**Background**

Spraying contractors treat small, steep or wet fields that a tractor cannot enter. A farm-machinery dealer that supplies them wants a battery-powered crop-spraying drone to sell under its own name. One operator drives it out in a van and flies it all day, refilling between short flights. The maker is a plastics moulder with a light-metal shop and expects to build 3,000 a year.

**Goals**

- Carry 10 litres (10 kg) of spray.
- Hover with a full tank on 3,860 W, for 0.15 h (9 minutes) on one charge.
- Spray at least 2.5 litres a minute over a strip 3 m wide, from 2 m above the crop.
- If one motor stops with a full tank, come down under control.
- Let one person fold it, refill it and change batteries in the field without tools.

**Constraints**

- At most 2.2 m across the turning propellers, to work from farm tracks.
- Folded, at most 1.0 x 1.0 m on the floor and 0.65 m high, to stand under a van's shelf.
- At most 20 kg with batteries and an empty tank, as two people lift it.
- It must take the dealer's battery packs: 44.4 V, 8 Ah, 2.0 kg, 70 x 96 x 200 mm, with XT90 plugs.
- It lands on rough ground, works in rain and in its own spray, and is rinsed with a hose daily. Pesticides and liquid fertiliser must not attack it.
- Factory cost at most 1,800 euros without batteries.
- The toolroom builds moulds with slides but no unscrewing cores. The maker has no composites shop.

# The design

## What the air has to carry

I budget 14.9 kg dry, so 24.9 kg full. The largest loads follow from that:

- **Hover:** 24.9 x 9.81 / 6 = 41 N per rotor.
- **One motor stopped:** the opposite rotor must idle too, so four carry 61 N each.
- **Peak:** I size each rotor for 93 N, one at a time. The flight controller caps the sum.
- **Hard landing:** 3 g on one skid, 366 N per leg.

Nine minutes at 3,860 W takes 579 Wh. One pack holds 355 Wh, so there are two in parallel.

## Layout, and what loses

| Question | Chosen | Alternative | Why it loses |
|---|---|---|---|
| Rotors within 2.2 m | Six, 584 mm, 702 mm from the centre | Four, up to 0.84 m | More efficient, but no opposite pair can be spared when a motor stops |
| | | Eight, up to 0.52 m | Two more motors, controllers and folding arms, against the cost aim |
| Folding | Arms drop about a level pin underneath | Upright pin, arms swing sideways | Lift no longer presses the joint shut |
| Batteries | On the tank, under the body | On top of the body | Takes the avionics' place and reaches 589 mm before plate and straps |
| Body | One moulding, arms in open troughs under caps | Closed sockets | Needs slanting side cores all round |

The propellers clear each other by 702 - 584 = 118 mm.

## An arm that lift holds shut

The fold is 328 mm from the centre, so peak thrust bends it with 93 x 0.374 = 35 N m. The pin lies 29 mm below the arm's axis. Lift presses the butting faces together above it.

A hand-turned sleeve with a 44 x 5 thread closes over both hinge halves. It wedges on a cone on each, which takes out the play. It turns about four times, then slides clear. Its thread is cut on a lathe after moulding, as we have no unscrewing cores.

The outer tube is bought carbon fibre, 30 x 27 mm. At the hinge's end it sees 93 x 302 / 912 = 31 MPa. Aluminium of that size would add about 50 g an arm. The inner tube is extruded aluminium with four flats, which keep the rotor upright. At the body it carries 50 N m. Taken as a plain 1.2 mm ring, that gives 37 MPa. The plastic hinge has no sum yet and needs one, for moist nylon and fatigue.

Folded, the rotor's centre hangs 461 - 29 - 374 = 58 mm above the floor and the lamp lens 10 mm. This sets the arm plane at 461 mm.

## Rotor and pod

At 41 N an ideal 584 mm rotor needs 324 W. I allow about twice that at the battery, which gives 3,860 W for six. The peak of 93 N needs about 1,600 W at the shaft, or 2.35 N m at 6,500 rpm. The motor gives 2.5 N m there for short bursts; its 2,000 W is a peak rating too. Its torque is only 6% above an estimated need, so peak thrust has to be measured. It drives directly, and 180 rpm/V x 44.4 V gives 7,990 rpm unloaded. What a low pack leaves of that at peak torque has to be worked out. Two 698 bearings carry it; the upper takes the lift.

A blade of about 43 g, centred 122 mm from the shaft, pulls 0.043 x 0.122 x 681² = 2,430 N. That is 19 MPa on average beside its 14.2 mm eye, and an estimated 46 MPa at the eye's edge. Blades fold back on their pivots.

The pod is die-cast so that its finned base can cool the speed controller in the downwash.

## Tank, packs and spray

The tank hangs between the legs on eight M4 bolts. Rotational moulding suits its size at 3,000 a year, and HDPE stands the chemicals. The packs stand on its deck, held by two straps. The 48 mm between packs and body cover lets a pack tip up and slide out forward over the filler cap.

Four nozzles hang under the side and front pods. Each gives 0.8 litres a minute at 3 bar, 3.2 in all; the pump is rated at 5 litres a minute and 3.5 bar. Their rods sit in rubber, which bends 20 degrees when a rod is knocked.

The legs are 20 x 1.5 mm tube. In the hard landing the socket's mouth sees 366 x 136 / 375 = 133 MPa, below the 240 MPa at which 6061-T6 may yield.

## Pieces and processes

| Pieces | Material | Process | What it asks of the shape |
|---|---|---|---|
| Body, arm caps, hinges, sleeves, leg fittings | PA6-GF30 | Injection moulding | Draft, ribs, open troughs; critical bores finished in jigs |
| Blades | PA6-GF30 | Injection moulding | Cored root |
| Canopy | ASA | Injection moulding | Leaning sides |
| Pod halves, stator hub, bell, propeller hub | Aluminium A380 | Die casting, then drilling or turning | Draft, stock on bearing seats |
| Inner tube | Aluminium 6063-T6 | Extrusion, sawn and drilled | Constant section with thick lands for threads |
| Legs, skids, drop rods | Aluminium 6061-T6 | Sawn tube | Straight pieces |
| Tank | HDPE | Rotational moulding | Large radii, holes that allow for shrinkage |
| Battery plate, pump bracket | Aluminium 5052-H32 | Laser and bend | One sheet each, no press tool |
| Rod mounts, root collars | EPDM | Rubber moulding | Axial pull; a side pin for the rod's bolt |

Motors' active parts, controllers, pump, flow meter, nozzles, carbon tubes and avionics are bought.

## Wires and hoses through a moving joint

Each pod's 12 AWG supply leads run inside the arm, out of the spray. Folding lengthens their way by up to 29 x √2 = 41 mm, so that much slack is coiled in the tube. A board in the body's well joins both packs to the six arms. The spray hoses run outside in clips, past the hinges.

## Putting it together, and getting back in

Power board and cover go into the body first. Arms are built on the bench, slid into their troughs and bolted under their caps. Pods, legs and skids follow, then the dressed tank from below, nozzles, avionics, canopy and propellers. The packs come last. The motor's leads plug into the controller, so a pod opens without soldering.

## Check against the brief

- **10 litres:** not shown yet. I estimate about 10.5 litres below the deck, only 5% over; to be measured, and the tank enlarged if it falls short.
- **3,860 W and 9 minutes:** power missed by the heavier estimate, time not shown and to be tested. They hold at 24.9 kg, with 18% of the charge left. My piece-by-piece estimate is 17.9 kg dry. At 27.9 kg full, hovering needs about 4,580 W, which misses the power target and leaves 3% of the charge, too little for a worn or cold pack. At that mass 3,860 W needs propellers of at least 584 x 4,580 / 3,860 = 693 mm, on longer arms, with taller legs and stronger motors. What these add has to be saved elsewhere, and the hover power measured, as the sum rests on my allowance of twice the ideal.
- **2.5 litres a minute:** to be tested. The nozzles need about 1.8 bar for it, and the pump's flow at that pressure has to be measured.
- **3 m strip:** to be tested in the downwash. The middle nozzles are 702 mm apart, the outer pairs 351 mm.
- **One motor stopped:** thrust met for a short descent, 61 N of 93 N (68 N at 27.9 kg). The motors then need up to 2.35 x 68 / 93 = 1.7 N m, above their continuous 1.1 N m, so their heating is to be tested. At 27.9 kg even normal hover takes 2.35 x 45.6 / 93 = 1.15 N m, so they must be stronger. Control is to be tested too; it may have to give up its heading.
- **Without tools:** sleeves, straps and cap are made to work by hand, but the effort that frees a wedged sleeve isn't shown and has to be measured. Floor and skids press the drop rods inward as the arms fold, which has to be tried on rough ground.
- **2.2 m across:** met, 1.99 m. With 693 mm propellers the rotors may stand at most (2,200 - 693) / 2 = 753 mm from the centre, which leaves 60 mm between the tips.
- **Folded size:** met, about 0.87 x 0.79 m and 0.55 m high. Arms longer by up to 753 - 702 = 51 mm need the arm plane as much higher, which makes 0.60 m.
- **20 kg dry:** met as drawn, 14.9 kg budgeted and 17.9 kg by the heavier estimate.
- **Dealer's packs:** met, two, with their XT90 plugs. The model counts on a fuse and a block against reverse current in each, which the dealer has yet to confirm.
- **Rough ground:** to be tested; the leg's tube holds 3 g on one skid by calculation. Its plastic socket and the skids' free ends still have to be calculated. At 27.9 kg and 51 mm taller, it carries 366 x 27.9 / 24.9 = 410 N on a lever of 136 + 51 x tan 20° = 155 mm. That gives 410 x 155 / 375 = 169 MPa. A 1 mm wall would see 235 MPa, too near yield.
- **Rain, hose and chemicals:** to be tested. Pods and cover have seals, and the board is to be varnished, all but its sockets, once its leads are soldered on; the model lacks this step. Oils can swell EPDM, solvents craze polycarbonate and ammonia crack brass, so seals, lenses and hinge bushes need soak tests, and other materials where they fail.
- **1,800 euros:** not costed; this needs quotes before release. Six rotors, moulded structure, plain sawn tubes and the absence of gearing serve it.

Other weak spots, all still open:

- Above 25 kg at take-off, stricter flying rules may apply. The dealer has to be asked whether his contractors can work under them; if not, 2.9 kg must come off the heavier estimate.
- Each battery plug carries 44 A in hover, about its continuous rating, and more in a climb. At 27.9 kg it would be 52 A in hover. Hover has to come back to 44 A. The flight controller senses no current, so it caps the thrust in climbs, at a level still to be found by measuring how hot the plugs get.
- The motor outlets have no fuses. A short in one arm could start a fire or stop all six rotors, so the power board needs a fuse for each that carries a motor's peak but blows before those in the packs.
- The blade roots need spin and fatigue tests. A thrown blade can maim, so they must pass before release; a root that cracks needs more material round its eye and pivots further out, since the hub leaves it no room to grow.
- Some rib roots in the body are still sharp and could start cracks. They need radii in the model before the mould is cut.

## Propellers too small, arms unfused

The model that follows still has 584 mm propellers, with the shorter arms, weaker motors and lower legs that go with them, and bare motor outlets. Both hold up its release, as does all else that is still open above.

design.py (build123d, millimetres) builds the pieces and their assembly, and ends with product, the parts list, where each made piece names the folder of its shop programs. Its other words: bodies: what moves as one, the first standing still; joins: how the copies of a body hold; joints: a tree, each at 0 in the pose drawn; stops: copies that meet at the end of a range; order: each copy with the way it comes from, and how far; show: about six seconds of the product at work; slings: cloth or cord fast to two bodies; carries: the load of its use; yearly: how many are made in a year; spec: the ratings, loads, sizes and flows of such a product; drives: what moves each axis; tools: tool points with their payload; balances: it walks, flies, swims or balances; harnesses: wires and cables with their ends, holds and runs, cut to length. Part 1 of 4:

FILE: design.py
"""Six-rotor crop sprayer with a 10 litre tank. It flies toward +y; arms count anticlockwise from +x."""
import math
from functools import cache

from build123d import *


# ---- Layout
ARM_COUNT, ARM_STEP = 6, 60
SPRAY_ARMS = 4  # the two side arms and the two front arms carry nozzles
ROTOR_R = 702
ARM_Z = 461
FOLD_R, PIN_Y, FOLD_ANGLE = 328, 29, 90
HINGE_ROLL = -90  # the hinges sit on their tubes with the pins level and underneath, so the arms fold down like an umbrella
TANK_Z = 205
DRAFT, RIB_DRAFT, BORE_DRAFT, CAST_DRAFT, DRILL_POINT = 1, 0.5, 0.7, 3, 59
CLEAR = {3: 3.4, 4: 4.5}  # clearance holes by thread
PITCH = {3: 0.5, 4: 0.7, 5: 0.8}
THREAD_DEPTH, THREAD_FLANK, THREAD_PLAY = 0.3, 30, 0.2  # coarse threads in plastics; the depth is in pitches
CORNER_R, ROOT_R = 1, 0.6  # inside corners of the mouldings: between walls, and where room is short
PILOT_D = 2.3  # for 2.9 mm tapping screws
RIVET_D, RIVET_HOLE = 3.2, 3.3
WIDE_WASHER, SMALL_WASHER, SLEEVE_HOLE = (12, 4.3, 1), (9, 4.3, 0.8), 6.1  # for the M4 bolts that stand in 6 mm sleeves

# ---- Centre body; z = 0 is the plane of the arms
FACE_R, FACE_W = 168, 72
NOTCH_R = 150
END_R, END_W = 169, 84
BODY_TOP, BODY_KNEE, BODY_BOTTOM, KNEE_ANGLE = 32, -28, -48, 35
BODY_WALL, RIB_TIP, RIB_TOP = 2.5, 1.2, 29
INNER_KNEE, BODY_BLEND = (-26.5, 34), 15  # inside its wall: level and angle of the knee, radius between the facets
BELLY_INSET, BELLY_CORNER = 21, 5
POCKET_POINT = (109, 118)  # along a long rib, where it runs into a leg's recess: filled, to spare a thin core
WELL_R = 62
# Each arm is clamped between a moulded trough and a cap, in place of a socket from a slanting side core
SOCKET_D, SOCKET_FLOOR, SOCKET_MOUTH, SOCKET_W = 45.5, 82, 163.5, 40.8
ARM_CAP_W, ARM_CAP_EDGE = 36.8, 11
LOOM_WAY_Y, LOOM_NOTCH = 6, (32.4, -11)  # the loom enters the well beside the bolts' line; width and floor of its notch
LONG_RIBS, SIDE_RIB, CROSS_RIBS = (-19, 0, 19), 39.5, (92, 114, 135)  # from the arm's axis, and from the centre
ARM_BOLTS, ARM_BOLT_SEAT, ARM_BOLT_WELL = (92, 135), 22.5, 12.5
ARM_SLEEVE, CAP_DRAW = (6, 4.2, 38), 0.2  # a bolt draws the cap down this far, then clamps the tube's lower land through its sleeve
VENT_COUNT, VENT_PITCH, VENT_W = 6, 7.4, 5.2
FLUTE_COUNT, FLUTE_PITCH, FLUTE_W, FLUTE_TOP = 8, 10, 6.6, -18
PAD_Z, PAD_X, PAD_W = -30, 78, 48
CANOPY_SCREW_R = 152
TRAY_SCREWS = (70, 41)
COVER_SCREW_R = 80
WINDOW = ((-9, 8), (9, 8), (14, BODY_TOP), (-14, BODY_TOP))
AERIAL_Y, AERIAL_Z, AERIAL_SCREW_PITCH = -98, 12, 24
POST_D, POST_L, AERIAL_STEM, WHIP_L = 12, 20, 8, 122

# ---- Canopy: three tiers, each an outline under a dome
CANOPY_WALL, SEAL_H, SEAL_T, SEAL_W = 2, 1.1, 1.6, 3.2
SKIRT_LEAN, TIER_LEAN = 14, 42
SKIRT_DOME = (69, 490)  # height of the crown, radius
TIERS = (
    (((58, -150), (80, -100), (98, -42), (120, -24), (122, 30), (96, 74), (60, 146)), (79, 365)),
    (((42, -160), (72, -60), (82, 20), (68, 90), (40, 160)), (90, 275)),
)
TIER_BASE = 40
CANOPY_SCREW_SEAT = 39

# ---- Bottom cover, power board, avionics
COVER_R, COVER_FLANGE_R, COVER_DEPTH, COVER_WALL = 62, 75, 9, 2.4
COVER_Z = BODY_BOTTOM - SEAL_H
BOARD_R, BOARD_T, BOARD_Z = 57, 2, -47
BOARD_SCREWS = (48, 28)
MOTOR_SOCKET_R, SIGNAL_SOCKET_R = 33, 49
LEAD_PADS = (13, 4.5)  # battery leads: each pair's distance from the middle, half its pitch
GROMMET_HOLE, PIGTAIL_HOLE = 20, 8
LEAD_BORE, LOOM_BORE, PIGTAIL_BORE = 13, 9.6, 4.6  # of the grommets
PIGTAILS = ((7.5, -45), (-7.5, -45))  # where the pump's and the meter's leads leave board and cover
LOOM_SOCKET, REGULATOR_SOCKET = (0, 46), (0, -13)
TRAY = (-77, 77, -92, 108)
TRAY_T, TRAY_CORNER = 1.5, 20
TRAY_WINDOW_Y, TRAY_WINDOW = 42, (36, 22)
CONTROLLER, FOAM_T = (72, 46, 17), 3
REGULATOR, REGULATOR_AT = (42, 30, 13), (-34, -72)
RECEIVER, RECEIVER_AT = (42, 26, 12), (34, -72)
CONTROLLER_SOCKETS = {"loom": (0, 1, 10), "gnss": (24, 1, 6), "power": (-24, -1, 5), "lamp": (0, -1, 4), "radio": (24, -1, 3)}  # x, side, pins
REGULATOR_OUTLET, RECEIVER_OUTLET = (2, 1, 5), (-2, 1, 3)
GNSS_D, GNSS_H, GNSS_Y = 48, 14, 82

# ---- Arm; the hinge's sizes count from the fold
SEAT_D, INNER_D, INNER_FLATS = 40, 39.8, 37
INNER_WALL, LAND_W, LAND_T, LAND_BLEND = 1.2, 3.4, 4.6, 5  # a land behind each flat gives the hinge's screws 1.5 d of thread
INNER_START, INNER_END = SOCKET_FLOOR + 0.5, FOLD_R - 4
SLEEVE_SEAT = ARM_BOLT_SEAT - CAP_DRAW - ARM_SLEEVE[2]
TUBE_D, TUBE_BORE = 30, 27
PLAY, GLUE_GAP, RUBBER_GRIP = 0.1, 0.04, 0.8
COLLAR_D, COLLAR_L, COLLAR_RIBS = 54, 14, 40
HINGE_L, HINGE_WALL = 64, 2.7
HINGE_SCREWS = (-54, -28)
HINGE_LAND_W = 12  # four lands without draft fit the tube's flats over the whole socket
BAND = (-6, 8, -24)  # from, to, its face opposite the pin
BAND_POCKETS = ((0.8, 8), (9.6, 16), (17.6, 26))
LUG_IN, LUG_OUT, LUG_R, LUG_POCKET = 20.5, 28, 8, 4.5
PIN_D, BUSH_D, HEEL, HEEL_T, STOP_T = 5, 7, 11.5, 6.5, 4
FOLD_WASHER, DISC_SPRING, DISC_CONE = (13, 5.2, 0.5), (12, 5.2, 0.6), 0.1  # 1000 N brake the fold with 2.9 N m, about what the arm weighs
NOSE_D, NOSE_L, NOSE_FLOOR, NOSE_BORE, KNUCKLE_D = 36, 72, 14, 30.25, 13
NOSE_RIVET_X, NOSE_RIVET_ANGLE = 30, 40
WEB_POCKET = (2.6, 5, 10, 25)  # cores the knuckle's web out to a box
TROUGH_D, TROUGH_L, TROUGH_EDGE = 41, 47, 6
LOCK_PITCH, LOCK_START, LOCK_THREAD_L, LOCK_TURNS = 5, 1.5, 19, 9
LOCK_TAPER, NOSE_CONE, TROUGH_CONE = 0.15, 50.5, 37  # the sleeve wedges on these two cones, which also keep it from shaking loose
LOCK_TAKE_UP = 1.5  # left between sleeve and band, for wear
SLEEVE_X = BAND[1] + LOCK_TAKE_UP
SLEEVE_D, SLEEVE_L, SLEEVE_GRIP, SLEEVE_NECK_D, SLEEVE_FLUTES = 51, 57, 36, 42.5, 30
HOSE_CLIPS, HOSE_DROP, HOSE_CLIP_W = (236, 551), 13.5, 9
CLIP_CHEEK, NUT_CHANNEL = 3.9, (1.8, 5.7)  # half the waist; depth and width of the channel that keeps the nut from turning

# ---- Pod; the origin is where the rotor's axis meets the arm's
POD_D, POD_WALL, POD_TOP, POD_BOTTOM, FIN_TOP = 72, 2, 18, 15, 20
LAMP_END, LAMP_W, LAMP_TOP, LAMP_BOTTOM = 44, 42, 10, 13
LENS_W, LENS_TOP, LENS_BOTTOM, LENS_WALL = 30, 5, 8, 1.5
CLAMP_END, TUBE_END, CLAMP_D, CLAMP_W, CLAMP_GAP = -93, -42, 35, 48, 0.7
CLAMP_SCREWS, CLAMP_SCREW_Y, CLAMP_BOSS_H = (-88, -79), 20.5, 7
CLAMP_RIBS, CLAMP_HOOPS, POD_RIVET_X = range(-71, -40, 5), (-46, -41), -66
FIN_PITCH, FIN_T = 5, 2
POD_SCREW_R, POD_TAP, POD_DRILL, MOTOR_SCREW_R, MOUNT_SCREW_R = 30.5, 8, 10, 16.5, 14.2
POD_GASKET_T, POD_STOP_D, POD_NIP = 1.6, 6, 0.3  # gripping the tube, the halves can close this far, to metal stops that spare the gasket
POD_WAY_D, POD_GROMMET_X, DRAIN_AT, DRAIN_D = 24.6, -39, (2.5, 24), 2
PHASE_SLOT, PHASE_BORE = (23.5, 22, 10), 7.5  # distance from the axis, length, width: the motor's plug passes
ESC, PHASE_SOCKET = (50, 32, 9), (10, 5.5, 0.5)
BEARING, BALL_ROW = (8, 19, 6), (13.5, 3.2)  # 698-2RS; pitch circle and size of its balls
BEARING_GRIP, BEARING_SLIP = 0.006, 0.01  # k5; M7 for the upper outer ring, which takes the lift, H7 for the lower, which floats
SPACER_L, PRELOAD_GAP = 9, 1  # a spring washer under the lower outer ring takes up the stack's scatter
INNER_SPACER, SHAFT_DRAW = (11, 8.1, SPACER_L), 0.8  # the shaft ends this far short, so its screw always clamps the inner rings
SHAFT_WASHER = (11, 4.3, 2.5)  # thick, since it bridges the bearing's bore
HUB_D, HUB_FLANGE, HUB_RIM = 70, 2.5, 6
INLETS, INLET_W = 12, 10  # notches in the hub's rim let cooling air in and water out
STATOR_D, STATOR_H, STATOR_BORE, STATOR_Z, SLOTS = 62, 15, 26, 26.5, 24
RING_D, RING_BORE, RING_Z, RING_TOP, MAGNETS = 69, 66, 25, 44.5, 28
BELL_D, BELL_TOP, BELL_WALL = 71, 51, 2.4
FAN_RIBS, FAN_SLOT, FAN_SLOT_D = 16, 2.5, 61  # a groove under the lid opens the skirt between the fan's ribs
PROP_BORE, SHAFT_HEAD = 11, (10.9, 3)  # the shaft's head is the propeller's pilot
BEARING_FOOT = POD_TOP + PRELOAD_GAP
BEARING_TOP = BEARING_FOOT + 2 * BEARING[2] + SPACER_L
PROP_SCREW_R, PROP_BOSS = 9.5, 8

# ---- Propeller, 23 x 8.8 inch
PIVOT_R, ROOT_D, ROOT_T, ROOT_L = 26, 26, 11, 18
ROOT_POCKET = (20, 4.2, 8, 160)  # a flute cores each face of the neck: width, web, deepest place, run-out radius
BLADE_EYE, WASHER_D, WASHER_T, SPRING_GAP = 14.2, 20, 0.5, 0.6
YOKE_W, YOKE_SEAT, YOKE_BLOCK, PLATE_T = 22, 8, 25, 3
YOKE_T = 5
YOKE_H = YOKE_SEAT + SPRING_GAP + ROOT_T + 2 * WASHER_T
BLADE_BUSH = (14, 4.1, YOKE_H - YOKE_SEAT)  # clamped solid by its bolt
BLADE = (  # distance from the pivot, leading edge, chord, thickness, pitch angle; the root's flats trim the first rows
    (-15, 21, 47, 19, 0), (0, 16, 35, 13.6, 0), (18, 12.8, 25.6, 8.4, 0), (32, 14, 30, 5.7, 4), (45, 15, 39, 5.6, 14), (59, 15.5, 49, 5.3, 20),
    (77, 16, 54, 4.6, 19), (110, 15, 50, 3.9, 15), (134, 14, 46, 3.5, 12.5), (158, 13, 42, 3.2, 11), (182, 11.5, 37.5, 2.9, 10),
    (206, 10, 33, 2.6, 9), (226, 8.7, 28.8, 2.4, 8), (244, 7, 24, 2.1, 7.5), (256, 4.8, 19.2, 1.8, 7), (266, 2, 14, 1.6, 7),
)
TRAILING_EDGE, CONING = 0.8, 2  # the blade rises from its neck, so that its own pull balances the bending by thrust
NECK_FULLNESS, NECK_L = 0.3, 36  # the aerofoil is squared off in the neck

# ---- Drop rod
MOUNT_D, MOUNT_FLANGE, MOUNT_L, MOUNT_STEM, MOUNT_FLOOR = 37, 4, 50, 21, 16
MOUNT_RING_T, MOUNT_SLEEVE = 1.5, (4.5, 3.2, 3.5)  # the screws clamp ring and sleeves solid, and the flange by an eighth
ROD_D, ROD_WALL, ROD_L = 14, 1, 166
ROD_FLEX, ROD_TUCK = 20, (17, 10, 10, 17)  # how far the rubber lets a rod swing; how far floor and skid press each in as its arm folds
ROD_TURNS = (0, -ARM_STEP, -2 * ARM_STEP, 0)  # on their pods, so that every fan lies across the flight path
NOZZLE_SOCKET, NOZZLE_L, NOZZLE_INLET = 24, 36, 16
ROD_BOLT_Z, ROD_BOLT_SEAT = 14, 9.8
VALVE_L, VALVE_Z = 36, -21
RAMP_W, RAMP_T, RAMP_BEND, RAMP_RIVETS = 10, 1.2, 3, (51, 61)  # a strip that lifts each side nozzle over its skid
RAMP = ((ROD_D / 2, 67), (ROD_D / 2, 44), (VALVE_L, VALVE_Z + 9), (VALVE_L, VALVE_Z - 10), (16, -55))  # its inner face

# ---- Landing gear
SKID_X, SKID_Z, SKID_L = 254, 13, 500
SKID_CHAMFER = 0.3  # on the open ends, inside and outside
LEG_Y, LEG_LEAN, LEG_L = 65, 20, 426
GEAR_D, LEG_WALL, SKID_WALL = 20, 1.5, 1
SLIT, EAR_X, EAR_W, GEAR_COLLAR_D, COLLAR_ROOT_R = 3.4, 18, 10, 25, 1.5
FOOT, FOOT_T, FOOT_SCREW, SOCKET_L, SOCKET_BOLTS = 45, 4, 17, 48, (32, 42)
CLAMP_L, CLAMP_BOLTS, TAB_SCREW = 36, (8, 28), (149, 19)
TEE_D, TEE_RUN, TEE_STEM, TEE_BOLT, TEE_GAP, TEE_BOSS = 26, 46, 42, 17.5, 0.3, 15
LEAN_COS, LEAN_TAN = (f(math.radians(LEG_LEAN)) for f in (math.cos, math.tan))

# ---- Tank; z = 0 is the middle of its belt
TANK_WALL, TANK_ROUND = 2.8, 9
LEDGE_Z, DECK_Z, FLOOR_Z = 16, 48, -97
BELT = ((50, -176), (114, -156), (163, -100), (163, 104), (112, 186), (44, 258))
FUNNEL = (  # a point on each slope of the right half, the way it faces in plan, its angle to the level
    ((163, 0, -23), 0, 29), ((0, -176, -43), -90, 16), ((0, 258, -19), 90, 24), ((114, -156, -32), -45, 27), ((112, 186, -23), 40, 27),
)
BELLY_Z = -75
WELL = (92, -70, 156, -87)  # the trough round the sump: half width, from, to, underside
WELL_RAMP = (((0, 55, WELL[3]), -90, 14),)
TANK_LEAN, TANK_FOOT = 14, 4
DECK = ((50, -168), (108, -149), (138, -104), (138, 104), (98, 180), (40, 249))
SHOULDERS = (  # outline on the right side, height
    (((76, -112), (120, -120), (143, -94), (143, -26), (76, -26)), 85),
    (((76, 26), (143, 26), (143, 100), (120, 130), (76, 130)), 85),
    (((38, -167), (54, -163), (106, -146), (116, -108), (38, -108)), 62),
)
KEEL = (56, -168, 50, -77)  # half width, from, to, underside
BOLT_POCKET, LEDGE_T, LEDGE_HOLE = (137, 48, 35), 16, 8  # under the ledge at each leg: back wall, width, flare; the holes allow for 1% of shrinkage
TANK_WASHER, TANK_SLEEVE = (16, 4.3, 1.5), (6, 4.2, FOOT_T + LEDGE_T)
TANK_FLUTE, TANK_FLUTE_D = (82, -163, 30), 28
SPARE_INSERTS = (106, 76)  # on the shoulders
NECK_Y, NECK_D, NECK_PITCH, NECK_BASE, NECK_TOP = 180, 99, 5, 52, 78
SUMP_Y, SUMP_D, SUMP_PITCH, SUMP_END = 92, 34, 4, -116
NECK_HOLE, SUMP_HOLE, STRAINER_BRIM = 84, 22, 25
GASKET_T, GASKET_FITTED = 2, 1.6
CAP_D, CAP_H, CAP_WALL, CAP_GRIPS = 108, 24, 2.5, 12
NECK_PLAY = 0.5  # a side, for the moulded neck's 1%
VENT_D, VENT_BOSS = 8, (26, 3)
OUTLET_CAP_D, OUTLET_CAP_H, OUTLET_BOSS = 42, 19, 6
OUTLET_THREAD, OUTLET_PITCH = 13.2, 25.4 / 19  # G1/4
TETHER_T, TETHER_W, TETHER_BEND = 2, 16, 64
PLATE = (-78, 78, -110, 112)
PLATE_SLOT = 2.4  # its screws' holes are this much longer than wide, for the tank's shrinkage
LIP_X, LIP_H, LIP_GAP, LIP_RELIEF = (18, 52), 12, 2, 2.5  # lips stop each pack at both ends
GRIP_STRIP, GRIP_XS, DIVIDER = (8, 180, 1), (10, 64), (50, 80)  # rubber under the packs; foam between them
PLATE_SCREWS, SPACER_H, SHEET_T = ((0, -100), (0, 102), (0, -30), (0, 32)), 3, 2
PLATE_PADS, PLATE_PAD_W = (64, 98), 20  # they keep the plate from rocking on its row of screws
BATTERY, BATTERY_GAP, BATTERY_Y, PACK_TILT = (70, 200, 96), 9, -6, 8.5
STRAP_YS, STRAP_W, STRAP_T = (-78, 56), 20, 1.2
PUMP_Y, PUMP_Z, PUMP_FOOT = -216, 181, 30  # the pump's ports lie at this height
PUMP_SCREWS, PUMP_PORT = (31, (12, 46)), 68
HANGER_W, HANGER_T, HANGER_SCREWS, HANGER_BEND = 76, 2.5, (22, (-146, -124)), 3
HANGER_HOLE = 5.5  # wide, under washers: the tank's inserts stray with its shrinkage


# ---------------------------------------------------------------- sketching and feature helpers
ADD, CUT, KEEP = Mode.ADD, Mode.SUBTRACT, Mode.INTERSECT
X, Y, Z = Vector(1, 0, 0), Vector(0, 1, 0), Vector(0, 0, 1)
ON_FLOOR = (Align.CENTER, Align.CENTER, Align.MIN)


def tan(angle):
    return math.tan(math.radians(angle))


def turned(point, angle):
    return tuple(Vector(point).rotate(Axis.Z, angle))[:2]


def circle_of(radius, count, start=0):
    return [turned((radius, 0), start + 360 * k / count) for k in range(count)]


def four(x, y):
    return [(x, y), (-x, y), (-x, -y), (x, -y)]


def oblong(x0, x1, y0, y1):
    return [(x0, y0), (x1, y0), (x1, y1), (x0, y1)]


def hexagon(across):
    """Corners of a hexagon whose sides face the arms."""
    return circle_of(across / math.cos(math.pi / 6), 6, 30)


def both_sides(half):
    return [*half, *((-x, y) for x, y in reversed(half))]


def inset(points, by):
    """An anticlockwise outline with each side moved inward."""
    corners, out = [Vector(p) for p in points], []
    for a, b, c in zip(corners[-1:] + corners, corners, corners[1:] + corners):
        n, m = Z.cross(b - a).normalized(), Z.cross(c - b).normalized()
        out.append(tuple(b + (n + m) * (by / (1 + n.dot(m))))[:2])
    return out


def level(z):
    return Plane.XY.offset(z)


def station(x):
    return Plane.YZ.offset(x)


def at_level(points, z):
    return [(x, y, z) for x, y in points]


def facing(at, way):
    return Plane(origin=at, z_dir=way).location


def outline(points, plane=Plane.XY, radius=0):
    with BuildSketch(plane) as sketch:
        Polygon(*points, align=None)
        if radius:
            fillet(sketch.vertices(), radius)
    return sketch.sketch


def drafted(sketch, height, slope=0):
    """The sketch's faces extruded, with their sides leaning in by slope degrees."""
    solids = []
    for face in sketch.faces():
        way = face.normal_at() * math.copysign(1, height)
        solid = Solid.extrude(face, way * abs(height))
        sides = [f for f in solid.faces() if abs(f.normal_at().dot(way)) < 0.5]
        solids.append(solid.draft(sides, Plane(face.center(), z_dir=way), slope) if slope else solid)
    return solids


def pad(sketch, height, slope=0, mode=ADD, places=(Location(),)):
    """A drafted extrusion, repeated at each place."""
    add([place * solid for solid in drafted(sketch, height, slope) for place in places], mode=mode)


def pegs(points, way, d, length, slope=0, mode=ADD):
    """A round boss from each point along way, narrowing by slope degrees."""
    with Locations(*[facing(p, way) for p in points]):
        if slope:
            Cone(d / 2, d / 2 - length * tan(slope), length, align=ON_FLOOR, mode=mode)
        else:
            Cylinder(d / 2, length, align=ON_FLOOR, mode=mode)


def holes(points, way, d, depth, slope=0):
    pegs(points, way, d, depth, slope, CUT)


def drill_out(at, way, d, depth, mode=CUT):
    """A drilled hole that ends in the drill's cone."""
    pegs([at], way, d, depth, mode=mode)
    pegs([Vector(at) + way * depth], way, d, d / 4, DRILL_POINT, mode)


def spun(profile, axis=Axis.Z, mode=ADD):
    """A profile of (diameter, place along the axis) revolved."""
    across = Y if axis.direction == X else X
    plane = Plane(axis.position, x_dir=across, z_dir=across.cross(axis.direction))
    revolve(outline([(d / 2, along) for d, along in profile], plane), axis, mode=mode)


def inside_corners(part, least=2, side=1):
    """The edges at which two faces turn toward each other (away, for side -1) by more than that many degrees."""
    sides = {}
    for face in part.faces():
        for edge in face.edges():
            sides.setdefault(edge, []).append(face)

    def hollow(edge):
        first, second = (face.normal_at(edge @ 0.5) for face in sides[edge])
        return side * second.cross(first).dot(edge % 0.5) > math.sin(math.radians(least))

    return ShapeList(edge for edge, faces in sides.items() if len(faces) == 2 and hollow(edge))


def upright(edge):
    return abs((edge % 0.5).Z) > 0.99


def upright_corners(core):
    """The straight, upright edges of a core that leave inside corners in the moulding."""
    return inside_corners(core, side=-1).filter_by(GeomType.LINE).filter_by(upright)


def round_z(count, start=0):
    return [Rot(0, 0, start + 360 * k / count) for k in range(count)]


def round_x(count):
    return [Rot(360 * (k + 0.5) / count, 0, 0) for k in range(count)]


def tube(d, bore, length):
    with BuildPart() as piece:
        with BuildSketch():
            Circle(d / 2)
            Circle(bore / 2, mode=CUT)
        extrude(amount=length)
    return piece.part


def coarse_thread(core, pitch, start, turns, play=0):
    """A right-hand ridge on a core round z, whose middle passes +x at start; with play, the groove that it runs in."""
    height = THREAD_DEPTH * pitch + play
    root = height / 2 + (height + 0.2) * tan(THREAD_FLANK)
    with BuildPart() as turn:
        with BuildLine():
            Helix(pitch, pitch, core / 2)
        section = [(-0.2, -root), (height, -height / 2), (height, height / 2), (-0.2, root)]
        sweep(outline([(core / 2 + r, z) for r, z in section], Plane.XZ), is_frenet=True)
    return [Pos(0, 0, start + k * pitch) * turn.part for k in range(turns)]


def relief_d(core, pitch, play=THREAD_PLAY):
    return core + 2 * (THREAD_DEPTH * pitch + play) + THREAD_PLAY


def thread_relief(axis, start, core, pitch, play=THREAD_PLAY):
    """The groove that an inside thread runs out into; a chamfer on the thread's side keeps its last turn from ending in a feather."""
    d = relief_d(core, pitch, play)
    spun([(core, start - (d - core) / 2), (d, start), (d, start + pitch), (core, start + pitch)], axis, CUT)


def arm_section(x, d, flats):
    """The inner tube's shape: a circle with four flats."""
    with BuildSketch(station(x)) as sketch:
        Circle(d / 2)
        Rectangle(flats, flats, mode=KEEP)
    return sketch.sketch


# ---------------------------------------------------------------- centre body
def body_plan():
    points = []
    for k in range(ARM_COUNT):
        between = [(END_R, -END_W / 2), (END_R, END_W / 2)] if k % 3 == 1 else [(NOTCH_R, 0)]
        points += [turned((FACE_R, y), k * ARM_STEP) for y in (-FACE_W / 2, FACE_W / 2)]
        points += [turned(p, (k + 0.5) * ARM_STEP) for p in between]
    return points


PLAN = body_plan()
RIM = inset(PLAN, BODY_TOP * tan(DRAFT))
EACH_ARM = round_z(ARM_COUNT)
ARM_WAYS = [X.rotate(Axis.Z, k * ARM_STEP) for k in range(ARM_COUNT)]
QUARTER_ARMS, QUARTER_WAYS = EACH_ARM[:2], ARM_WAYS[:2]
LEG_TOP_X = SKID_X - (ARM_Z + PAD_Z - SKID_Z) * LEAN_TAN
FOOT_SCREWS = [(x + u, y + v) for x, y in four(LEG_TOP_X, LEG_Y) for u, v in four(FOOT_SCREW, FOOT_SCREW)]
ARM_BOLT_PLACES = [turned((r, 0), k * ARM_STEP) for k in range(ARM_COUNT) for r in ARM_BOLTS]
CANOPY_SCREWS = circle_of(CANOPY_SCREW_R, ARM_COUNT)
COVER_SCREWS = circle_of(COVER_SCREW_R, ARM_COUNT, ARM_STEP / 2)
LOOM_WAYS = [arm * facing((WELL_R, LOOM_WAY_Y, 0), X) for arm in EACH_ARM]
MOUTH_DEPTH = FACE_R - SOCKET_MOUTH + CORNER_R
PAD_RIB_GAP = LEG_Y - PAD_W / 2 - SIDE_RIB
RECESS_WALL = BODY_WALL + PAD_RIB_GAP - RIB_TIP / 2 - (RIB_TOP - BODY_WALL / 2) * tan(RIB_DRAFT)  # flush with the ribs round a leg's pad


def aerial_seat(side):
    """The spot on the wall behind a side arm that carries an aerial; z points out of the wall, x along it."""
    a, b = (Vector(side * x, y) for x, y in inset(PLAN, AERIAL_Z * tan(DRAFT))[-2:])
    along = (b - a).normalized() * side
    at = a + (b - a) * ((AERIAL_Y - a.Y) / (b.Y - a.Y)) + Z * AERIAL_Z
    return Plane(at, x_dir=along, z_dir=along.cross(Z) + Z * tan(DRAFT))


AERIAL_SEATS = [aerial_seat(side) for side in (1, -1)]
AERIAL_HOLES = ((0, 5), (-AERIAL_SCREW_PITCH / 2, CLEAR[3]), (AERIAL_SCREW_PITCH / 2, CLEAR[3]))


def leg_zones(grow):
    with BuildSketch() as sketch:
        with Locations(*four((PAD_X + FACE_R) / 2, LEG_Y)):
            Rectangle(FACE_R - PAD_X + 2 * grow, PAD_W + 2 * grow)
    return sketch.sketch


def belly(grow):
    """The part of the underside that is open between ribs: a lobe under each side arm, and one under each pair at front and rear."""
    with BuildSketch() as sketch:
        add(outline(inset(PLAN, BELLY_INSET - grow), radius=BELLY_CORNER + grow))
        add(leg_zones(RECESS_WALL - grow), mode=CUT)
    return sketch.sketch


@cache
def body_form(wall):
    """The front right quarter of the body's outer shape, or of the room inside a wall of that thickness."""
    knee, slope = INNER_KNEE if wall else (BODY_KNEE, KNEE_ANGLE)
    with BuildSketch(level(knee)) as waist:
        Polygon(*inset(PLAN, wall - knee * tan(DRAFT)), align=None)
        if wall:
            fillet(waist.vertices().filter_by(lambda v: Vector(v).length > NOTCH_R), BODY_BLEND)
    with BuildPart() as form:
        pad(waist.sketch, BODY_BOTTOM + wall - knee, slope)
        if wall:
            pad(waist.sketch, BODY_TOP + wall - knee, -BORE_DRAFT)
        else:
            for reach in (knee, BODY_TOP):
                pad(outline(PLAN), reach, DRAFT)
        pad(Pos(0, 0, PAD_Z + wall) * leg_zones(wall), BODY_BOTTOM, -RIB_DRAFT if wall else -DRAFT, CUT)
        pad(outline(oblong(0, ROTOR_R, 0, ROTOR_R), level(2 * BODY_BOTTOM)), ROTOR_R, mode=KEEP)
    return form.part


def rib(a, b, tip, root, thick=RIB_TIP):
    """An upright rib from a to b, between the levels of its tip and its root."""
    run = Vector(b) - Vector(a)
    half = [(thick / 2 + abs(z - tip) * tan(RIB_DRAFT), z) for z in sorted((tip, root))]
    return drafted(outline(both_sides(half), Plane(a, x_dir=Z.cross(run), z_dir=run)), run.length)[0]


def body_ribs(tip, root, long_ribs=()):
    """The rib grid of the quarter's two arms, on one side of the deck; it stops short of the legs' pads."""
    along = [((WELL_R + 1, y), (FACE_R, y)) for y in long_ribs]
    first, middle, last = CROSS_RIBS
    side_arm = [((x, -1), (x, SIDE_RIB)) for x in CROSS_RIBS]
    front_arm = [((x, LONG_RIBS[0]), (x, x * tan(ARM_STEP / 2) + 1)) for x in (first, middle)]
    front_arm += [((last, LONG_RIBS[0] - 10), (last, SIDE_RIB)), ((first, SIDE_RIB), (last, SIDE_RIB))]
    with BuildPart() as grid:
        add([place * rib(a, b, tip, root) for place, lines in zip(QUARTER_ARMS, (side_arm, front_arm)) for a, b in along + lines])
        corner = outline(four(RIB_TIP / 2, RIB_TIP / 2), Plane((last, SIDE_RIB, tip)))
        pad(corner, root - tip, -RIB_DRAFT, places=QUARTER_ARMS)
    return grid.part


def pad_ribs(root):
    """The ribs over a leg's pad."""
    x, (notch_x, notch_y) = PAD_X - PAD_RIB_GAP, turned((NOTCH_R, 0), ARM_STEP / 2)
    along = [((TRAY_SCREWS[0], SIDE_RIB), (FACE_R, SIDE_RIB)), ((WELL_R, notch_y - 1), (notch_x, notch_y - 1))]
    across = [((at, SIDE_RIB), (at, notch_y - 1)) for at in (x, LEG_TOP_X)]
    return [rib(a, b, RIB_TOP, root) for a, b in along + across]


def arm_vents():
    """Slots that core out the body's edge under an arm."""
    row = [Pos(0, (k - (VENT_COUNT - 1) / 2) * VENT_PITCH) for k in range(VENT_COUNT)]
    slot = oblong(FACE_R - BELLY_INSET + 3, FACE_R - 3, -VENT_W / 2, VENT_W / 2)
    with BuildPart() as vents:
        pad(outline(slot, level(BODY_BOTTOM)), -BODY_BOTTOM - 4, RIB_DRAFT, places=row)
        fillet(upright_corners(vents.part), CORNER_R)
        holes([(WELL_R, 0, 0)], X, SOCKET_D, FACE_R)
    return vents.solids()


def end_fin():
    half = (FLUTE_PITCH - FLUTE_W) / 2 - 0.2
    edge = [(END_R - 0.7, BODY_KNEE), (END_R - 2.5, BODY_KNEE), (END_R - 15.5, BODY_BOTTOM), (END_R - 7, BODY_BOTTOM)]
    with BuildPart() as fin:
        pad(outline(oblong(-half, half, END_R - 15, END_R - 0.6), level(BODY_KNEE)), BODY_BOTTOM - BODY_KNEE + 1, DRAFT)
        pad(outline(edge, station(-2 * half)), 4 * half, mode=KEEP)
    return fin.part


@cache
def arm_trough():
    """The open seat of an inner tube, with its flat floor and end stop, and the loom's bay behind it."""
    floor, (notch, sill) = -INNER_FLATS / 2, LOOM_NOTCH
    with BuildPart() as section:
        pegs([(0, 0, 0)], X, SEAT_D, FACE_R)
        pad(outline(oblong(0, FACE_R, -SEAT_D, SEAT_D)), BODY_TOP)
    with BuildPart() as trough:
        for start, end in ((WELL_R + BODY_WALL + 0.3, SOCKET_FLOOR - BODY_WALL), (SOCKET_FLOOR, SOCKET_MOUTH)):
            pad(outline(oblong(start, end, floor, -floor), level(floor)), RIB_TOP + 1 - floor, -RIB_DRAFT)
        fillet(upright_corners(trough.part), ROOT_R)
        add(section.part, mode=KEEP)
        with BuildPart() as way:
            pad(outline(oblong(SOCKET_FLOOR - 4, SOCKET_FLOOR + 1, -notch / 2, notch / 2), level(sill)), RIB_TOP + 1 - sill, -DRAFT)
            fillet(way.edges().filter_by(Axis.X).group_by(Axis.Z)[0], CORNER_R)
    return trough.part


@cache
def body_quarter():
    def here(points, z):
        return [(x, y, z) for x, y in points if x > -1 and y > -1]

    deck, low = BODY_WALL / 2, BODY_BOTTOM - 2
    under_socket = outline(oblong(WELL_R, FACE_R, -SOCKET_D / 2 - 0.3, SOCKET_D / 2 + 0.3), level(deck))
    with BuildPart() as under_deck:
        pad(Pos(0, 0, deck) * belly(BODY_WALL), BODY_BOTTOM - deck, -RIB_DRAFT)
        pad(under_socket, BODY_BOTTOM - deck, -RIB_DRAFT, places=QUARTER_ARMS)
    with BuildPart() as upper_pockets:
        add(body_form(BODY_WALL))
        add(under_deck.part, mode=CUT)
        pad(outline(hexagon(WELL_R + BODY_WALL), level(RIB_TOP), BODY_WALL + CORNER_R), low - RIB_TOP, -RIB_DRAFT, CUT)
        pad(outline(oblong(WELL_R, FACE_R, -SOCKET_W / 2, SOCKET_W / 2), level(RIB_TOP)), -RIB_TOP, -RIB_DRAFT, CUT, QUARTER_ARMS)
        add(body_ribs(RIB_TOP, low), mode=CUT)
        add(pad_ribs(low), mode=CUT)
    (boss_x, boss_y), wall_y = COVER_SCREWS[0], LEG_Y - PAD_W / 2 - RECESS_WALL
    boss_tie = outline(oblong(boss_x, PAD_X, wall_y, 2 * boss_y - wall_y))  # joins a cover boss to the wall beside it
    with BuildPart() as lower_pockets:
        pad(Pos(0, 0, -deck) * (belly(0) - boss_tie), BODY_BOTTOM, -RIB_DRAFT)
        split(bisect_by=Plane.YZ)
        split(bisect_by=Plane.XZ, keep=Keep.BOTTOM)
        pad(outline(hexagon(WELL_R + BODY_WALL + 0.4), radius=BODY_WALL + CORNER_R), low, RIB_DRAFT, CUT)
        for way in QUARTER_WAYS:
            holes([way * WELL_R], way, SOCKET_D, FACE_R)
        holes(here(COVER_SCREWS, BODY_BOTTOM), Z, 5.6, -BODY_BOTTOM, -RIB_DRAFT)
        holes(here(ARM_BOLT_PLACES, 0), -Z, ARM_BOLT_WELL + 4.6, -low, BORE_DRAFT)
        add(body_ribs(low, 0, LONG_RIBS), mode=CUT)
        add(rib((CROSS_RIBS[-1], SIDE_RIB - PAD_RIB_GAP), (FACE_R, SIDE_RIB - PAD_RIB_GAP), low, 0), mode=CUT)  # blunts the last pocket's tip
        (x0, y0), (x1, y1) = (turned((r, LONG_RIBS[0]), ARM_STEP) for r in POCKET_POINT)
        pad(outline([(x0, y0), (x1, y0), (x1, y1)], level(low)), -low, -RIB_DRAFT, CUT)
        fillet(upright_corners(lower_pockets.part).filter_by(lambda edge: edge.center().X > 1), CORNER_R)
        add([rib((0, 0), at, low, 0, BODY_WALL) for at in COVER_SCREWS[:2]], mode=CUT)  # tie the cover's bosses to the well
    with BuildPart() as well:
        for reach in (BODY_TOP, BODY_BOTTOM):
            pad(outline(hexagon(WELL_R)), reach, -RIB_DRAFT)
    with BuildPart() as pins:
        pegs(here(COVER_SCREWS, BODY_BOTTOM), Z, PILOT_D, 12)
        pegs(here(FOOT_SCREWS, PAD_Z), Z, 5, 10.5)
        pegs(here(ARM_BOLT_PLACES, -ARM_BOLT_SEAT), -Z, ARM_BOLT_WELL, 28, -BORE_DRAFT)
        pegs(here(ARM_BOLT_PLACES, -ARM_BOLT_SEAT), Z, CLEAR[4] - 0.2, ARM_BOLT_SEAT, -DRAFT)
        pegs(here(four(*TRAY_SCREWS), BODY_TOP), -Z, PILOT_D, 11)
    with BuildPart() as flutes:
        row = [Pos((k + 0.5) * FLUTE_PITCH, 0) for k in range(FLUTE_COUNT // 2)]
        pad(outline(oblong(-FLUTE_W / 2, FLUTE_W / 2, END_R - 1.3, END_R + 1), level(FLUTE_TOP)), BODY_KNEE - FLUTE_TOP - 3, -RIB_DRAFT, places=row)
    with BuildPart() as fins:
        add([Pos(k * FLUTE_PITCH, 0) * end_fin() for k in range(FLUTE_COUNT // 2)])
        split(bisect_by=Plane.YZ)
    with BuildPart() as quarter:
        add(body_form(0))
        add([well.part, *upper_pockets.solids()], mode=CUT)
        # Shell, leg pads and upright corners are rounded, but not the ribs' roots on the deck, the sockets and the bosses
        fillet(inside_corners(quarter.part).filter_by(lambda edge: edge.center().Z < (RIB_TOP - 1 if upright(edge) else 0)), CORNER_R)
        pegs(here(four(*TRAY_SCREWS), BODY_TOP), -Z, 5.6, BODY_TOP, -RIB_DRAFT)
        pegs(here(FOOT_SCREWS, PAD_Z + 1), Z, 9.6, 12, DRAFT)
        add(fins.solids())
        add([*lower_pockets.solids(), *(place * solid for solid in arm_vents() for place in QUARTER_ARMS)], mode=CUT)
        add([*flutes.solids(), *pins.solids(), *(place * arm_trough() for place in QUARTER_ARMS)], mode=CUT)
    return quarter.part


def make_centre_body(drilled=True):
    with BuildPart() as openings:
        pad(outline(WINDOW, Plane.XZ.offset(END_R - 4)), 5)
        if drilled:
            add([AERIAL_SEATS[0] * Pos(x, 0, -BODY_WALL - 1) * Solid.make_cylinder(d / 2, BODY_WALL + 2) for x, d in AERIAL_HOLES])
            for way in (*QUARTER_WAYS, ARM_WAYS[-1]):
                drill_out(way * FACE_R, -way, SEAT_D, MOUTH_DEPTH, ADD)
    with BuildPart() as piece:
        add([body_quarter(), body_quarter().mirror(Plane.XZ)])
        add(openings.solids(), mode=CUT)
        mirror(about=Plane.YZ)
        if drilled:
            add([way * Pos(0, 0, -1) * Solid.make_cylinder(GROMMET_HOLE / 2, 2 * BODY_WALL) for way in LOOM_WAYS], mode=CUT)
    return piece.part


def make_arm_cap():
    """The upper half of an arm's seat, in the body's frame; it also carries a canopy screw."""
    start, end, half = INNER_START, SOCKET_MOUTH - 0.5, ARM_CAP_W / 2
    with BuildPart() as piece:
        pad(arm_section(start, SEAT_D + 2 * BODY_WALL, INNER_FLATS + 2 * BODY_WALL), end - start)
        add([rib((start, y), (end, y), RIB_TOP, 0, thick) for y, thick in ((-half, 4), (0, RIB_TIP), (half, 4))])
        add([rib((x, -half), (x, half), RIB_TOP, 0, thick) for x, thick in ((start, 4), *((x, 2) for x in CROSS_RIBS), (end, 4))])
        pegs([(r, 0, RIB_TOP) for r in ARM_BOLTS], -Z, ARM_BOLT_WELL + 3.6, RIB_TOP, -DRAFT)
        pegs([(CANOPY_SCREW_R, 0, BODY_TOP)], -Z, 8, BODY_TOP, -DRAFT)
        pad(outline(oblong(start, end, -half, half), level(ARM_CAP_EDGE)), BODY_TOP, DRAFT, KEEP)
        fillet(inside_corners(piece.part), CORNER_R)
        pad(arm_section(0, SEAT_D, INNER_FLATS), FACE_R, mode=CUT)
        seats = [(r, 0, ARM_BOLT_SEAT) for r in ARM_BOLTS]
        holes(seats, Z, ARM_BOLT_WELL, RIB_TOP, -DRAFT)
        holes(seats, -Z, SLEEVE_HOLE + PLAY, ARM_BOLT_SEAT, -DRAFT)
        holes([(CANOPY_SCREW_R, 0, BODY_TOP)], -Z, 4, 9)
    return piece.part


@cache
def canopy_form(wall):
    """The canopy's outer shape, or the room inside a wall of that thickness."""
    base = BODY_TOP + SEAL_H - wall
    tiers = [(inset(RIM, -wall * tan(SKIRT_LEAN)), base, SKIRT_LEAN, SKIRT_DOME)]
    tiers += [(inset(both_sides(half), -4 * tan(TIER_LEAN)), TIER_BASE - 4, TIER_LEAN, dome) for half, dome in TIERS]
    with BuildPart() as form:
        for points, z, lean, (crown, radius) in tiers:
            with BuildPart() as tier:
                with Locations((0, 0, crown - radius)):
                    Sphere(radius - wall, rotation=(0, 90, 0))
                pad(outline(inset(points, wall / math.cos(math.radians(lean))), level(z)), crown + 1 - z, lean, KEEP)
    return form.part


def make_canopy():
    with BuildPart() as room:
        add(canopy_form(CANOPY_WALL))
        holes(at_level(CANOPY_SCREWS, BODY_TOP), Z, 9.6, 16, -DRAFT)
    with BuildPart() as piece:
        add(canopy_form(0))
        pegs(at_level(CANOPY_SCREWS, BODY_TOP), Z, 11, SEAL_H)
        add(room.part, mode=CUT)
        fillet(inside_corners(piece.part, 30).filter_by(lambda edge: edge.length > 3 * CANOPY_WALL), CORNER_R)
        holes(at_level(CANOPY_SCREWS, CANOPY_SCREW_SEAT), Z, 6.6, 12, -DRAFT)
        holes(at_level(CANOPY_SCREWS, BODY_TOP), Z, CLEAR[3], 12, -DRAFT)
    return piece.part


def seal(rim):
    with BuildPart() as piece:
        with BuildSketch():
            Polygon(*rim, align=None)
            Polygon(*inset(rim, SEAL_W), align=None, mode=CUT)
        extrude(amount=SEAL_T)
    return piece.part


def make_canopy_seal():
    return seal(RIM)


def make_bottom_cover():
    """z = 0 is the face under the seal; the screws close it on six stops."""
    floor = COVER_WALL - COVER_DEPTH
    with BuildPart() as piece:
        pad(outline(hexagon(COVER_FLANGE_R), radius=6), -COVER_WALL, DRAFT)
        pad(outline(hexagon(COVER_R + COVER_WALL), radius=9), -COVER_DEPTH, 20)
        pad(outline(hexagon(COVER_R), radius=6.5), floor, 20, CUT)
        pegs(at_level(four(*BOARD_SCREWS), floor), Z, 6.4, BOARD_Z - COVER_Z - floor, DRAFT)
        fillet(inside_corners(piece.part), COVER_WALL / 2)
        holes(at_level(four(*BOARD_SCREWS), BOARD_Z - COVER_Z), -Z, PILOT_D, 8.2)
        pegs(at_level(COVER_SCREWS, 0), Z, 7, SEAL_H, DRAFT)
        holes(at_level(COVER_SCREWS, SEAL_H), -Z, CLEAR[3], SEAL_H + COVER_WALL, -DRAFT)
        holes([(side * LEAD_PADS[0], 0, floor) for side in (1, -1)], -Z, GROMMET_HOLE, COVER_WALL)
        holes(at_level(PIGTAILS, floor), -Z, PIGTAIL_HOLE, COVER_WALL)
    return piece.part


COVER_SEAL = hexagon(COVER_R + SEAL_W)


def make_cover_seal():
    return seal(COVER_SEAL)


def make_power_board():
    with BuildPart() as piece:
        pad(outline(hexagon(BOARD_R)), BOARD_T)
        holes(at_level(four(*BOARD_SCREWS), 0), Z, 3.2, BOARD_T)
        holes(at_level(four(*LEAD_PADS), 0), Z, 4.4, BOARD_T)
    return piece.part


def make_avionics_tray():
    with BuildPart() as piece:
        with BuildSketch():
            add(outline(oblong(*TRAY), radius=TRAY_CORNER))
            with Locations((0, TRAY_WINDOW_Y), (0, -TRAY_WINDOW_Y)):
                RectangleRounded(*TRAY_WINDOW, 6, mode=CUT)
            with Locations(*four(*TRAY_SCREWS)):
                Circle(CLEAR[3] / 2, mode=CUT)
        extrude(amount=TRAY_T)
    return piece.part


def make_lamp_window():
    """z points out of the body from the inside of its wall, y up."""
    with BuildPart() as piece:
        pad(outline(inset(WINDOW, 0.05)), BODY_WALL)
        pad(outline(inset(WINDOW, 0.05), level(BODY_WALL)), 2, 40)
        pad(outline(inset(WINDOW, 2)), BODY_WALL, 5, CUT)
    return piece.part


def make_aerial_post():
    with BuildPart() as piece:
        with BuildSketch() as foot:
            SlotCenterToCenter(AERIAL_SCREW_PITCH - 5, POST_D + 3)
        extrude(amount=3)
        pegs([(0, 0, 3)], Z, POST_D, POST_L - 3, DRAFT)
        holes([(0, 0, 0)], Z, 7.4, POST_L, RIB_DRAFT)
        holes([(x, 0, 0) for x, d in AERIAL_HOLES[1:]], Z, CLEAR[3], 3)
    return piece.part


# ---------------------------------------------------------------- arm and fold joint
HINGE_FLAT = INNER_FLATS / 2 + PLAY + HINGE_WALL
HINGE_SEAT = HINGE_FLAT + 0.7
HINGE_SCREW_PLACES = [(X * x, way) for way in (Z, Y, -Z, -Y) for x in HINGE_SCREWS]
NOSE_RIVETS = [(X * NOSE_RIVET_X, Y.rotate(Axis.X, side * NOSE_RIVET_ANGLE)) for side in (1, -1)]
TUBE_RIVETS = [*NOSE_RIVETS, (X * (ROTOR_R - FOLD_R + POD_RIVET_X), -Y)]
RIVET_SEAT = NOSE_D / 2
NOSE_TIP = NOSE_D - LOCK_TAPER * (SLEEVE_X + SLEEVE_L - NOSE_CONE)


def trough_cone(x):
    return TROUGH_D - LOCK_TAPER * (x - TROUGH_CONE)


def inner_bore(x):
    """Four smooth lobes between the lands, which leave no corner to catch the loom."""
    reach = INNER_D / 2 - INNER_WALL - LAND_BLEND
    start = math.degrees(math.asin((LAND_W / 2 + LAND_BLEND) / reach))
    with BuildSketch(station(x)) as sketch:
        Circle(INNER_FLATS / 2 - LAND_T)
        for turn in range(0, 360, 90):
            with BuildLine(mode=Mode.PRIVATE) as middle:
                CenterArc((0, 0), reach, turn + start, 90 - 2 * start)
            SlotArc(middle.edge(), 2 * LAND_BLEND)
        fillet(sketch.vertices().filter_by(lambda v: abs(v.Y) > 1).sort_by_distance((0, 0, 0))[:8], 1)
    return sketch.sketch

def make_inner_tube():
    """x counts from the centre of the aircraft."""
    with BuildPart() as piece:
        pad(arm_section(INNER_START, INNER_D, INNER_FLATS), INNER_END - INNER_START)
        pad(inner_bore(INNER_START), INNER_END - INNER_START, mode=CUT)
        holes([(r, 0, INNER_FLATS / 2) for r in ARM_BOLTS], -Z, 4.2, INNER_FLATS)
        holes([(r, 0, SLEEVE_SEAT) for r in ARM_BOLTS], Z, SLEEVE_HOLE, INNER_FLATS)
        for at, way in HINGE_SCREW_PLACES:
            holes([X * FOLD_R + at], way, 3, INNER_D / 2)
    return piece.part


def make_outer_tube():
    """In the hinge's frame. It comes jig-drilled: its rivets set the rotor upright and keep the pod on the arm."""
    with BuildPart() as piece:
        add(station(NOSE_FLOOR) * tube(TUBE_D, TUBE_BORE, ROTOR_R + TUBE_END - FOLD_R - NOSE_FLOOR))
        for at, way in TUBE_RIVETS:
            holes([at], way, RIVET_HOLE, TUBE_D)
    return piece.part


def make_root_collar():
    with BuildPart() as piece:
        spun([(0, 0), (COLLAR_D, 0), (COLLAR_D - 1, COLLAR_L - 2), (COLLAR_D - 6, COLLAR_L), (0, COLLAR_L)], Axis.X)
        groove = [(COLLAR_D / 2 - 1.3, -0.5), (COLLAR_D / 2 + 1, -1.5), (COLLAR_D / 2 + 1, 1.5), (COLLAR_D / 2 - 1.3, 0.5)]
        pad(outline(groove, station(2)), COLLAR_L, mode=CUT, places=round_x(COLLAR_RIBS))
        pad(arm_section(0, INNER_D - RUBBER_GRIP, INNER_FLATS - RUBBER_GRIP), COLLAR_L, mode=CUT)
    return piece.part


def tube_seat():
    """Room for the inner tube in the fixed hinge half."""
    floor = INNER_END - FOLD_R
    with BuildPart() as seat:
        pegs([(floor, 0, 0)], -X, SEAT_D, HINGE_L, -RIB_DRAFT)
        half = (INNER_FLATS + PLAY) / 2
        pad(outline(four(half, half), station(floor)), -HINGE_L, -RIB_DRAFT, KEEP)
        flat = INNER_FLATS / 2
        land = [(0, flat), (0, flat + 1), (-HINGE_L, flat + 1), (2 - HINGE_L, flat)]
        pad(outline(land, level(-HINGE_LAND_W / 2)), HINGE_LAND_W, mode=CUT, places=[Rot(turn, 0, 0) for turn in range(0, 360, 90)])
    return seat.part


def band_pockets():
    start, end, face = BAND
    spans = [*BAND_POCKETS, *((-z1, -z0) for z0, z1 in BAND_POCKETS)]
    return [drafted(outline(oblong(start + 2, end - 2, *span), Plane.XZ.offset(-face)), face - 1, DRAFT)[0] for span in spans]


def make_fixed_hinge(drilled=True):
    start, end, face = BAND
    with BuildSketch(level(LUG_IN)) as lug:
        Polygon((end - 0.3, 2), (end - 0.3, PIN_Y + LUG_R), (-15, PIN_Y + LUG_R), (-21, 16), (-12, 2), align=None)
        fillet(lug.vertices().group_by(Axis.Y)[-1], LUG_R - 1)
    with BuildSketch(level(LUG_OUT)) as fan:
        add(offset(lug.sketch_local, -2.2, mode=Mode.PRIVATE))
        with Locations((0, PIN_Y)):
            Circle(BUSH_D / 2 + 2.2, mode=CUT)
            Rectangle(LUG_R * 2, LUG_R, align=(Align.MIN, Align.CENTER), mode=CUT)
            Rectangle(LUG_R * 1.5, LUG_R, align=(Align.CENTER, Align.MIN), mode=CUT)
            for angle in (195, 230, 265):
                Rectangle(PIN_Y * 1.3, 1.8, angle, align=(Align.MIN, Align.CENTER), mode=CUT)
    with BuildPart() as upper:
        pad(outline(oblong(start, end, face, TROUGH_EDGE)), LUG_OUT, RIB_DRAFT)
        add(band_pockets(), mode=CUT)
        pad(lug.sketch, LUG_OUT - LUG_IN, DRAFT)
        pad(fan.sketch, -LUG_POCKET, DRAFT, CUT)
        for x, thick, reach in ((-17, 2.4, PIN_Y - 4), (-HEEL, STOP_T, PIN_Y)):  # the second rib stops the fold
            pad(outline([(x - 0.2, 10), (x + thick + 0.2, 10), (x + thick, reach), (x, reach)]), LUG_IN)
    with BuildPart() as piece:
        add(upper.part)
        mirror(about=Plane.XY)
        with BuildSketch(Plane.YZ):
            Circle(SEAT_D / 2 + HINGE_WALL + 0.3)
            Polygon(*both_sides([(HINGE_FLAT - 0.3, -HINGE_FLAT), (HINGE_FLAT, 0), (HINGE_FLAT - 0.3, HINGE_FLAT)]), align=None, mode=KEEP)
        extrude(amount=-HINGE_L)
        with BuildPart():
            tip = trough_cone(TROUGH_L - 0.4)
            spun([(0, 0), (TROUGH_D, 0), (TROUGH_D, TROUGH_CONE), (tip, TROUGH_L - 0.4), (tip - 0.8, TROUGH_L), (0, TROUGH_L)], Axis.X)
            for turn in coarse_thread(TROUGH_D, LOCK_PITCH, LOCK_START, LOCK_THREAD_L // LOCK_PITCH):
                add(station(SLEEVE_X) * turn)
            split(bisect_by=Plane.XZ.offset(-TROUGH_EDGE))
        with BuildSketch(Plane.YZ):
            Circle(NOSE_D / 2 + PLAY)
            Polygon((0, -NOSE_D / 2 - PLAY), (PIN_Y, -NOSE_D / 2 - 1), (PIN_Y, NOSE_D / 2 + 1), (0, NOSE_D / 2 + PLAY), align=None)
        extrude(amount=TROUGH_L, mode=CUT)
        for side in (1, -1):
            pegs([(sum(HINGE_SCREWS) / 2, 0, side * HINGE_FLAT)], Z * side, 13, 1.2, 10)
        for at, way in HINGE_SCREW_PLACES:
            pegs([at + way * HINGE_SEAT], -way, 6.6, 1.2, -15)
        add(tube_seat(), mode=CUT)
        holes([(0, 0, 0)], -X, TUBE_D, FOLD_R - INNER_END, -DRAFT)
        holes([(0, PIN_Y, -LUG_OUT)], Z, BUSH_D if drilled else BUSH_D - 0.6, 2 * LUG_OUT)
        for at, way in HINGE_SCREW_PLACES if drilled else ():
            holes([at], way, CLEAR[3], HINGE_FLAT + 1)
    return piece.part


def make_swinging_hinge(drilled=True):
    half, cored = LUG_IN - FOLD_WASHER[2], NOSE_BORE - 0.4
    with BuildPart() as piece:
        for side in (1, -1):
            pegs([(0, PIN_Y, 0)], Z * side, KNUCKLE_D, half, DRAFT)
            web = [(0.4, TROUGH_EDGE + 1), (HEEL_T + 1, TROUGH_EDGE + 1), (HEEL_T + 1, PIN_Y - 3), (STOP_T, PIN_Y + HEEL), (0, PIN_Y + HEEL), (0, PIN_Y)]
            pad(outline(web), side * (NOSE_D / 2 - 1), RIB_DRAFT)
            holes([(0, PIN_Y, side * half)], -Z * side, PIN_D - 0.4, half, RIB_DRAFT)
            pad(outline(oblong(*WEB_POCKET), level(side * BODY_WALL / 2), 1), side * half, -RIB_DRAFT, CUT)
        spun([(0, 0), (NOSE_D, 0), (NOSE_D, NOSE_CONE), (NOSE_TIP, SLEEVE_X + SLEEVE_L), (NOSE_TIP, NOSE_L - 1), (NOSE_TIP - 0.8, NOSE_L), (0, NOSE_L)], Axis.X)
        spun([(0, 0), (TUBE_D + 1, 0), (TUBE_BORE + 1.2, 2), (TUBE_BORE + 0.6, NOSE_FLOOR), (cored - 2 * (NOSE_L - NOSE_FLOOR) * tan(RIB_DRAFT), NOSE_FLOOR),
              (cored, NOSE_L - 0.7), (cored + 1.4, NOSE_L), (0, NOSE_L)], Axis.X, CUT)
        if drilled:
            drill_out(X * NOSE_L, -X, NOSE_BORE, NOSE_L - NOSE_FLOOR)
            holes([(0, PIN_Y, -half)], Z, PIN_D + PLAY, 2 * half)
            for at, way in NOSE_RIVETS:
                holes([at], way, RIVET_HOLE, RIVET_SEAT + 1)
    return piece.part


def make_lock_sleeve(threaded=True):
    """x = 0 is the mouth. One cone closes the trough like a collet; the other draws the nose onto its butting face."""
    step, bore, mouth = TROUGH_L - BAND[1] + 1, TROUGH_D + 0.9, relief_d(TROUGH_D, LOCK_PITCH)
    with BuildPart() as piece:
        spun([(mouth, 0), (SLEEVE_D, 0), (SLEEVE_D - 1.4, SLEEVE_GRIP), (SLEEVE_NECK_D + 0.5, SLEEVE_GRIP + 9),
              (SLEEVE_NECK_D, SLEEVE_L - 1), (SLEEVE_NECK_D - 2, SLEEVE_L), (NOSE_TIP, SLEEVE_L), (NOSE_D, NOSE_CONE - SLEEVE_X),
              (NOSE_D + 1.4, step), *((trough_cone(SLEEVE_X + x), x) for x in (step, LOCK_THREAD_L + LOCK_PITCH + 1)), (bore, (mouth - bore) / 2)], Axis.X)
        if threaded:  # cut after moulding, in place of an unscrewing core
            thread_relief(Axis.X, LOCK_THREAD_L, TROUGH_D, LOCK_PITCH)
            for turn in coarse_thread(TROUGH_D, LOCK_PITCH, LOCK_START - LOCK_PITCH, LOCK_THREAD_L // LOCK_PITCH + 2, THREAD_PLAY):
                add(Plane.YZ * turn, mode=CUT)
        flute = [(SLEEVE_D / 2 - 1, -0.9), (SLEEVE_D / 2 + 1, -1.7), (SLEEVE_D / 2 + 1, 1.7), (SLEEVE_D / 2 - 1, 0.9)]
        pad(outline(flute, station(3)), SLEEVE_GRIP + 3, -DRAFT, CUT, round_x(SLEEVE_FLUTES))
    return piece.part


def clip_waist(flats):
    return -flats / 2 - 5.3


def hose_clip(d, flats, drilled):
    """A figure-of-eight band round arm and hose; a bolt draws its waist shut."""
    eye = -flats / 2 - HOSE_DROP
    with BuildSketch(Plane.YZ) as band:
        with Locations((0, eye)):
            Rectangle(CLIP_CHEEK + NUT_CHANNEL[0], HOSE_DROP + 1, align=(Align.MAX, Align.MIN))
        for grow, mode in ((1.8, ADD), (0, CUT)):
            add(Plane.YZ.to_local_coords(arm_section(0, d + 2 * grow, flats + 2 * grow + (d == flats))), mode=mode)
            with Locations((0, eye)):
                Circle(4 + grow, mode=mode)
                Rectangle(1.6 + 3.4 * grow, HOSE_DROP + 1, align=(Align.CENTER, Align.MIN), mode=mode)
        with Locations((-CLIP_CHEEK, clip_waist(flats))):
            Rectangle(*NUT_CHANNEL, align=(Align.MAX, Align.CENTER), mode=CUT)
    with BuildPart() as piece:
        for side in (1, -1):
            pad(band.sketch, side * HOSE_CLIP_W / 2, RIB_DRAFT)
        if drilled:
            holes([(0, 5, clip_waist(flats))], -Y, 3.2, 10)
    return piece.part


def make_inner_hose_clip(drilled=True):
    return hose_clip(INNER_D, INNER_FLATS, drilled)


def make_outer_hose_clip(drilled=True):
    return hose_clip(TUBE_D, TUBE_D, drilled)


# ---------------------------------------------------------------- pod, motor and propeller
POD_SCREWS = circle_of(POD_SCREW_R, 4, 45)
MOTOR_SCREWS = circle_of(MOTOR_SCREW_R, 4, 45)
PROP_SCREWS = circle_of(PROP_SCREW_R, 4, 45)
CLAMP_SCREW_PLACES = [(x, side * CLAMP_SCREW_Y) for x in CLAMP_SCREWS for side in (1, -1)]
MOUNT_BOSSES = circle_of(MOUNT_SCREW_R, ARM_COUNT, ARM_STEP / 2)  # a rod's mount takes four of the six
MOUNT_SCREWS = four(*MOUNT_BOSSES[0])
PIVOTS = [(PIVOT_R, 0), (-PIVOT_R, 0)]
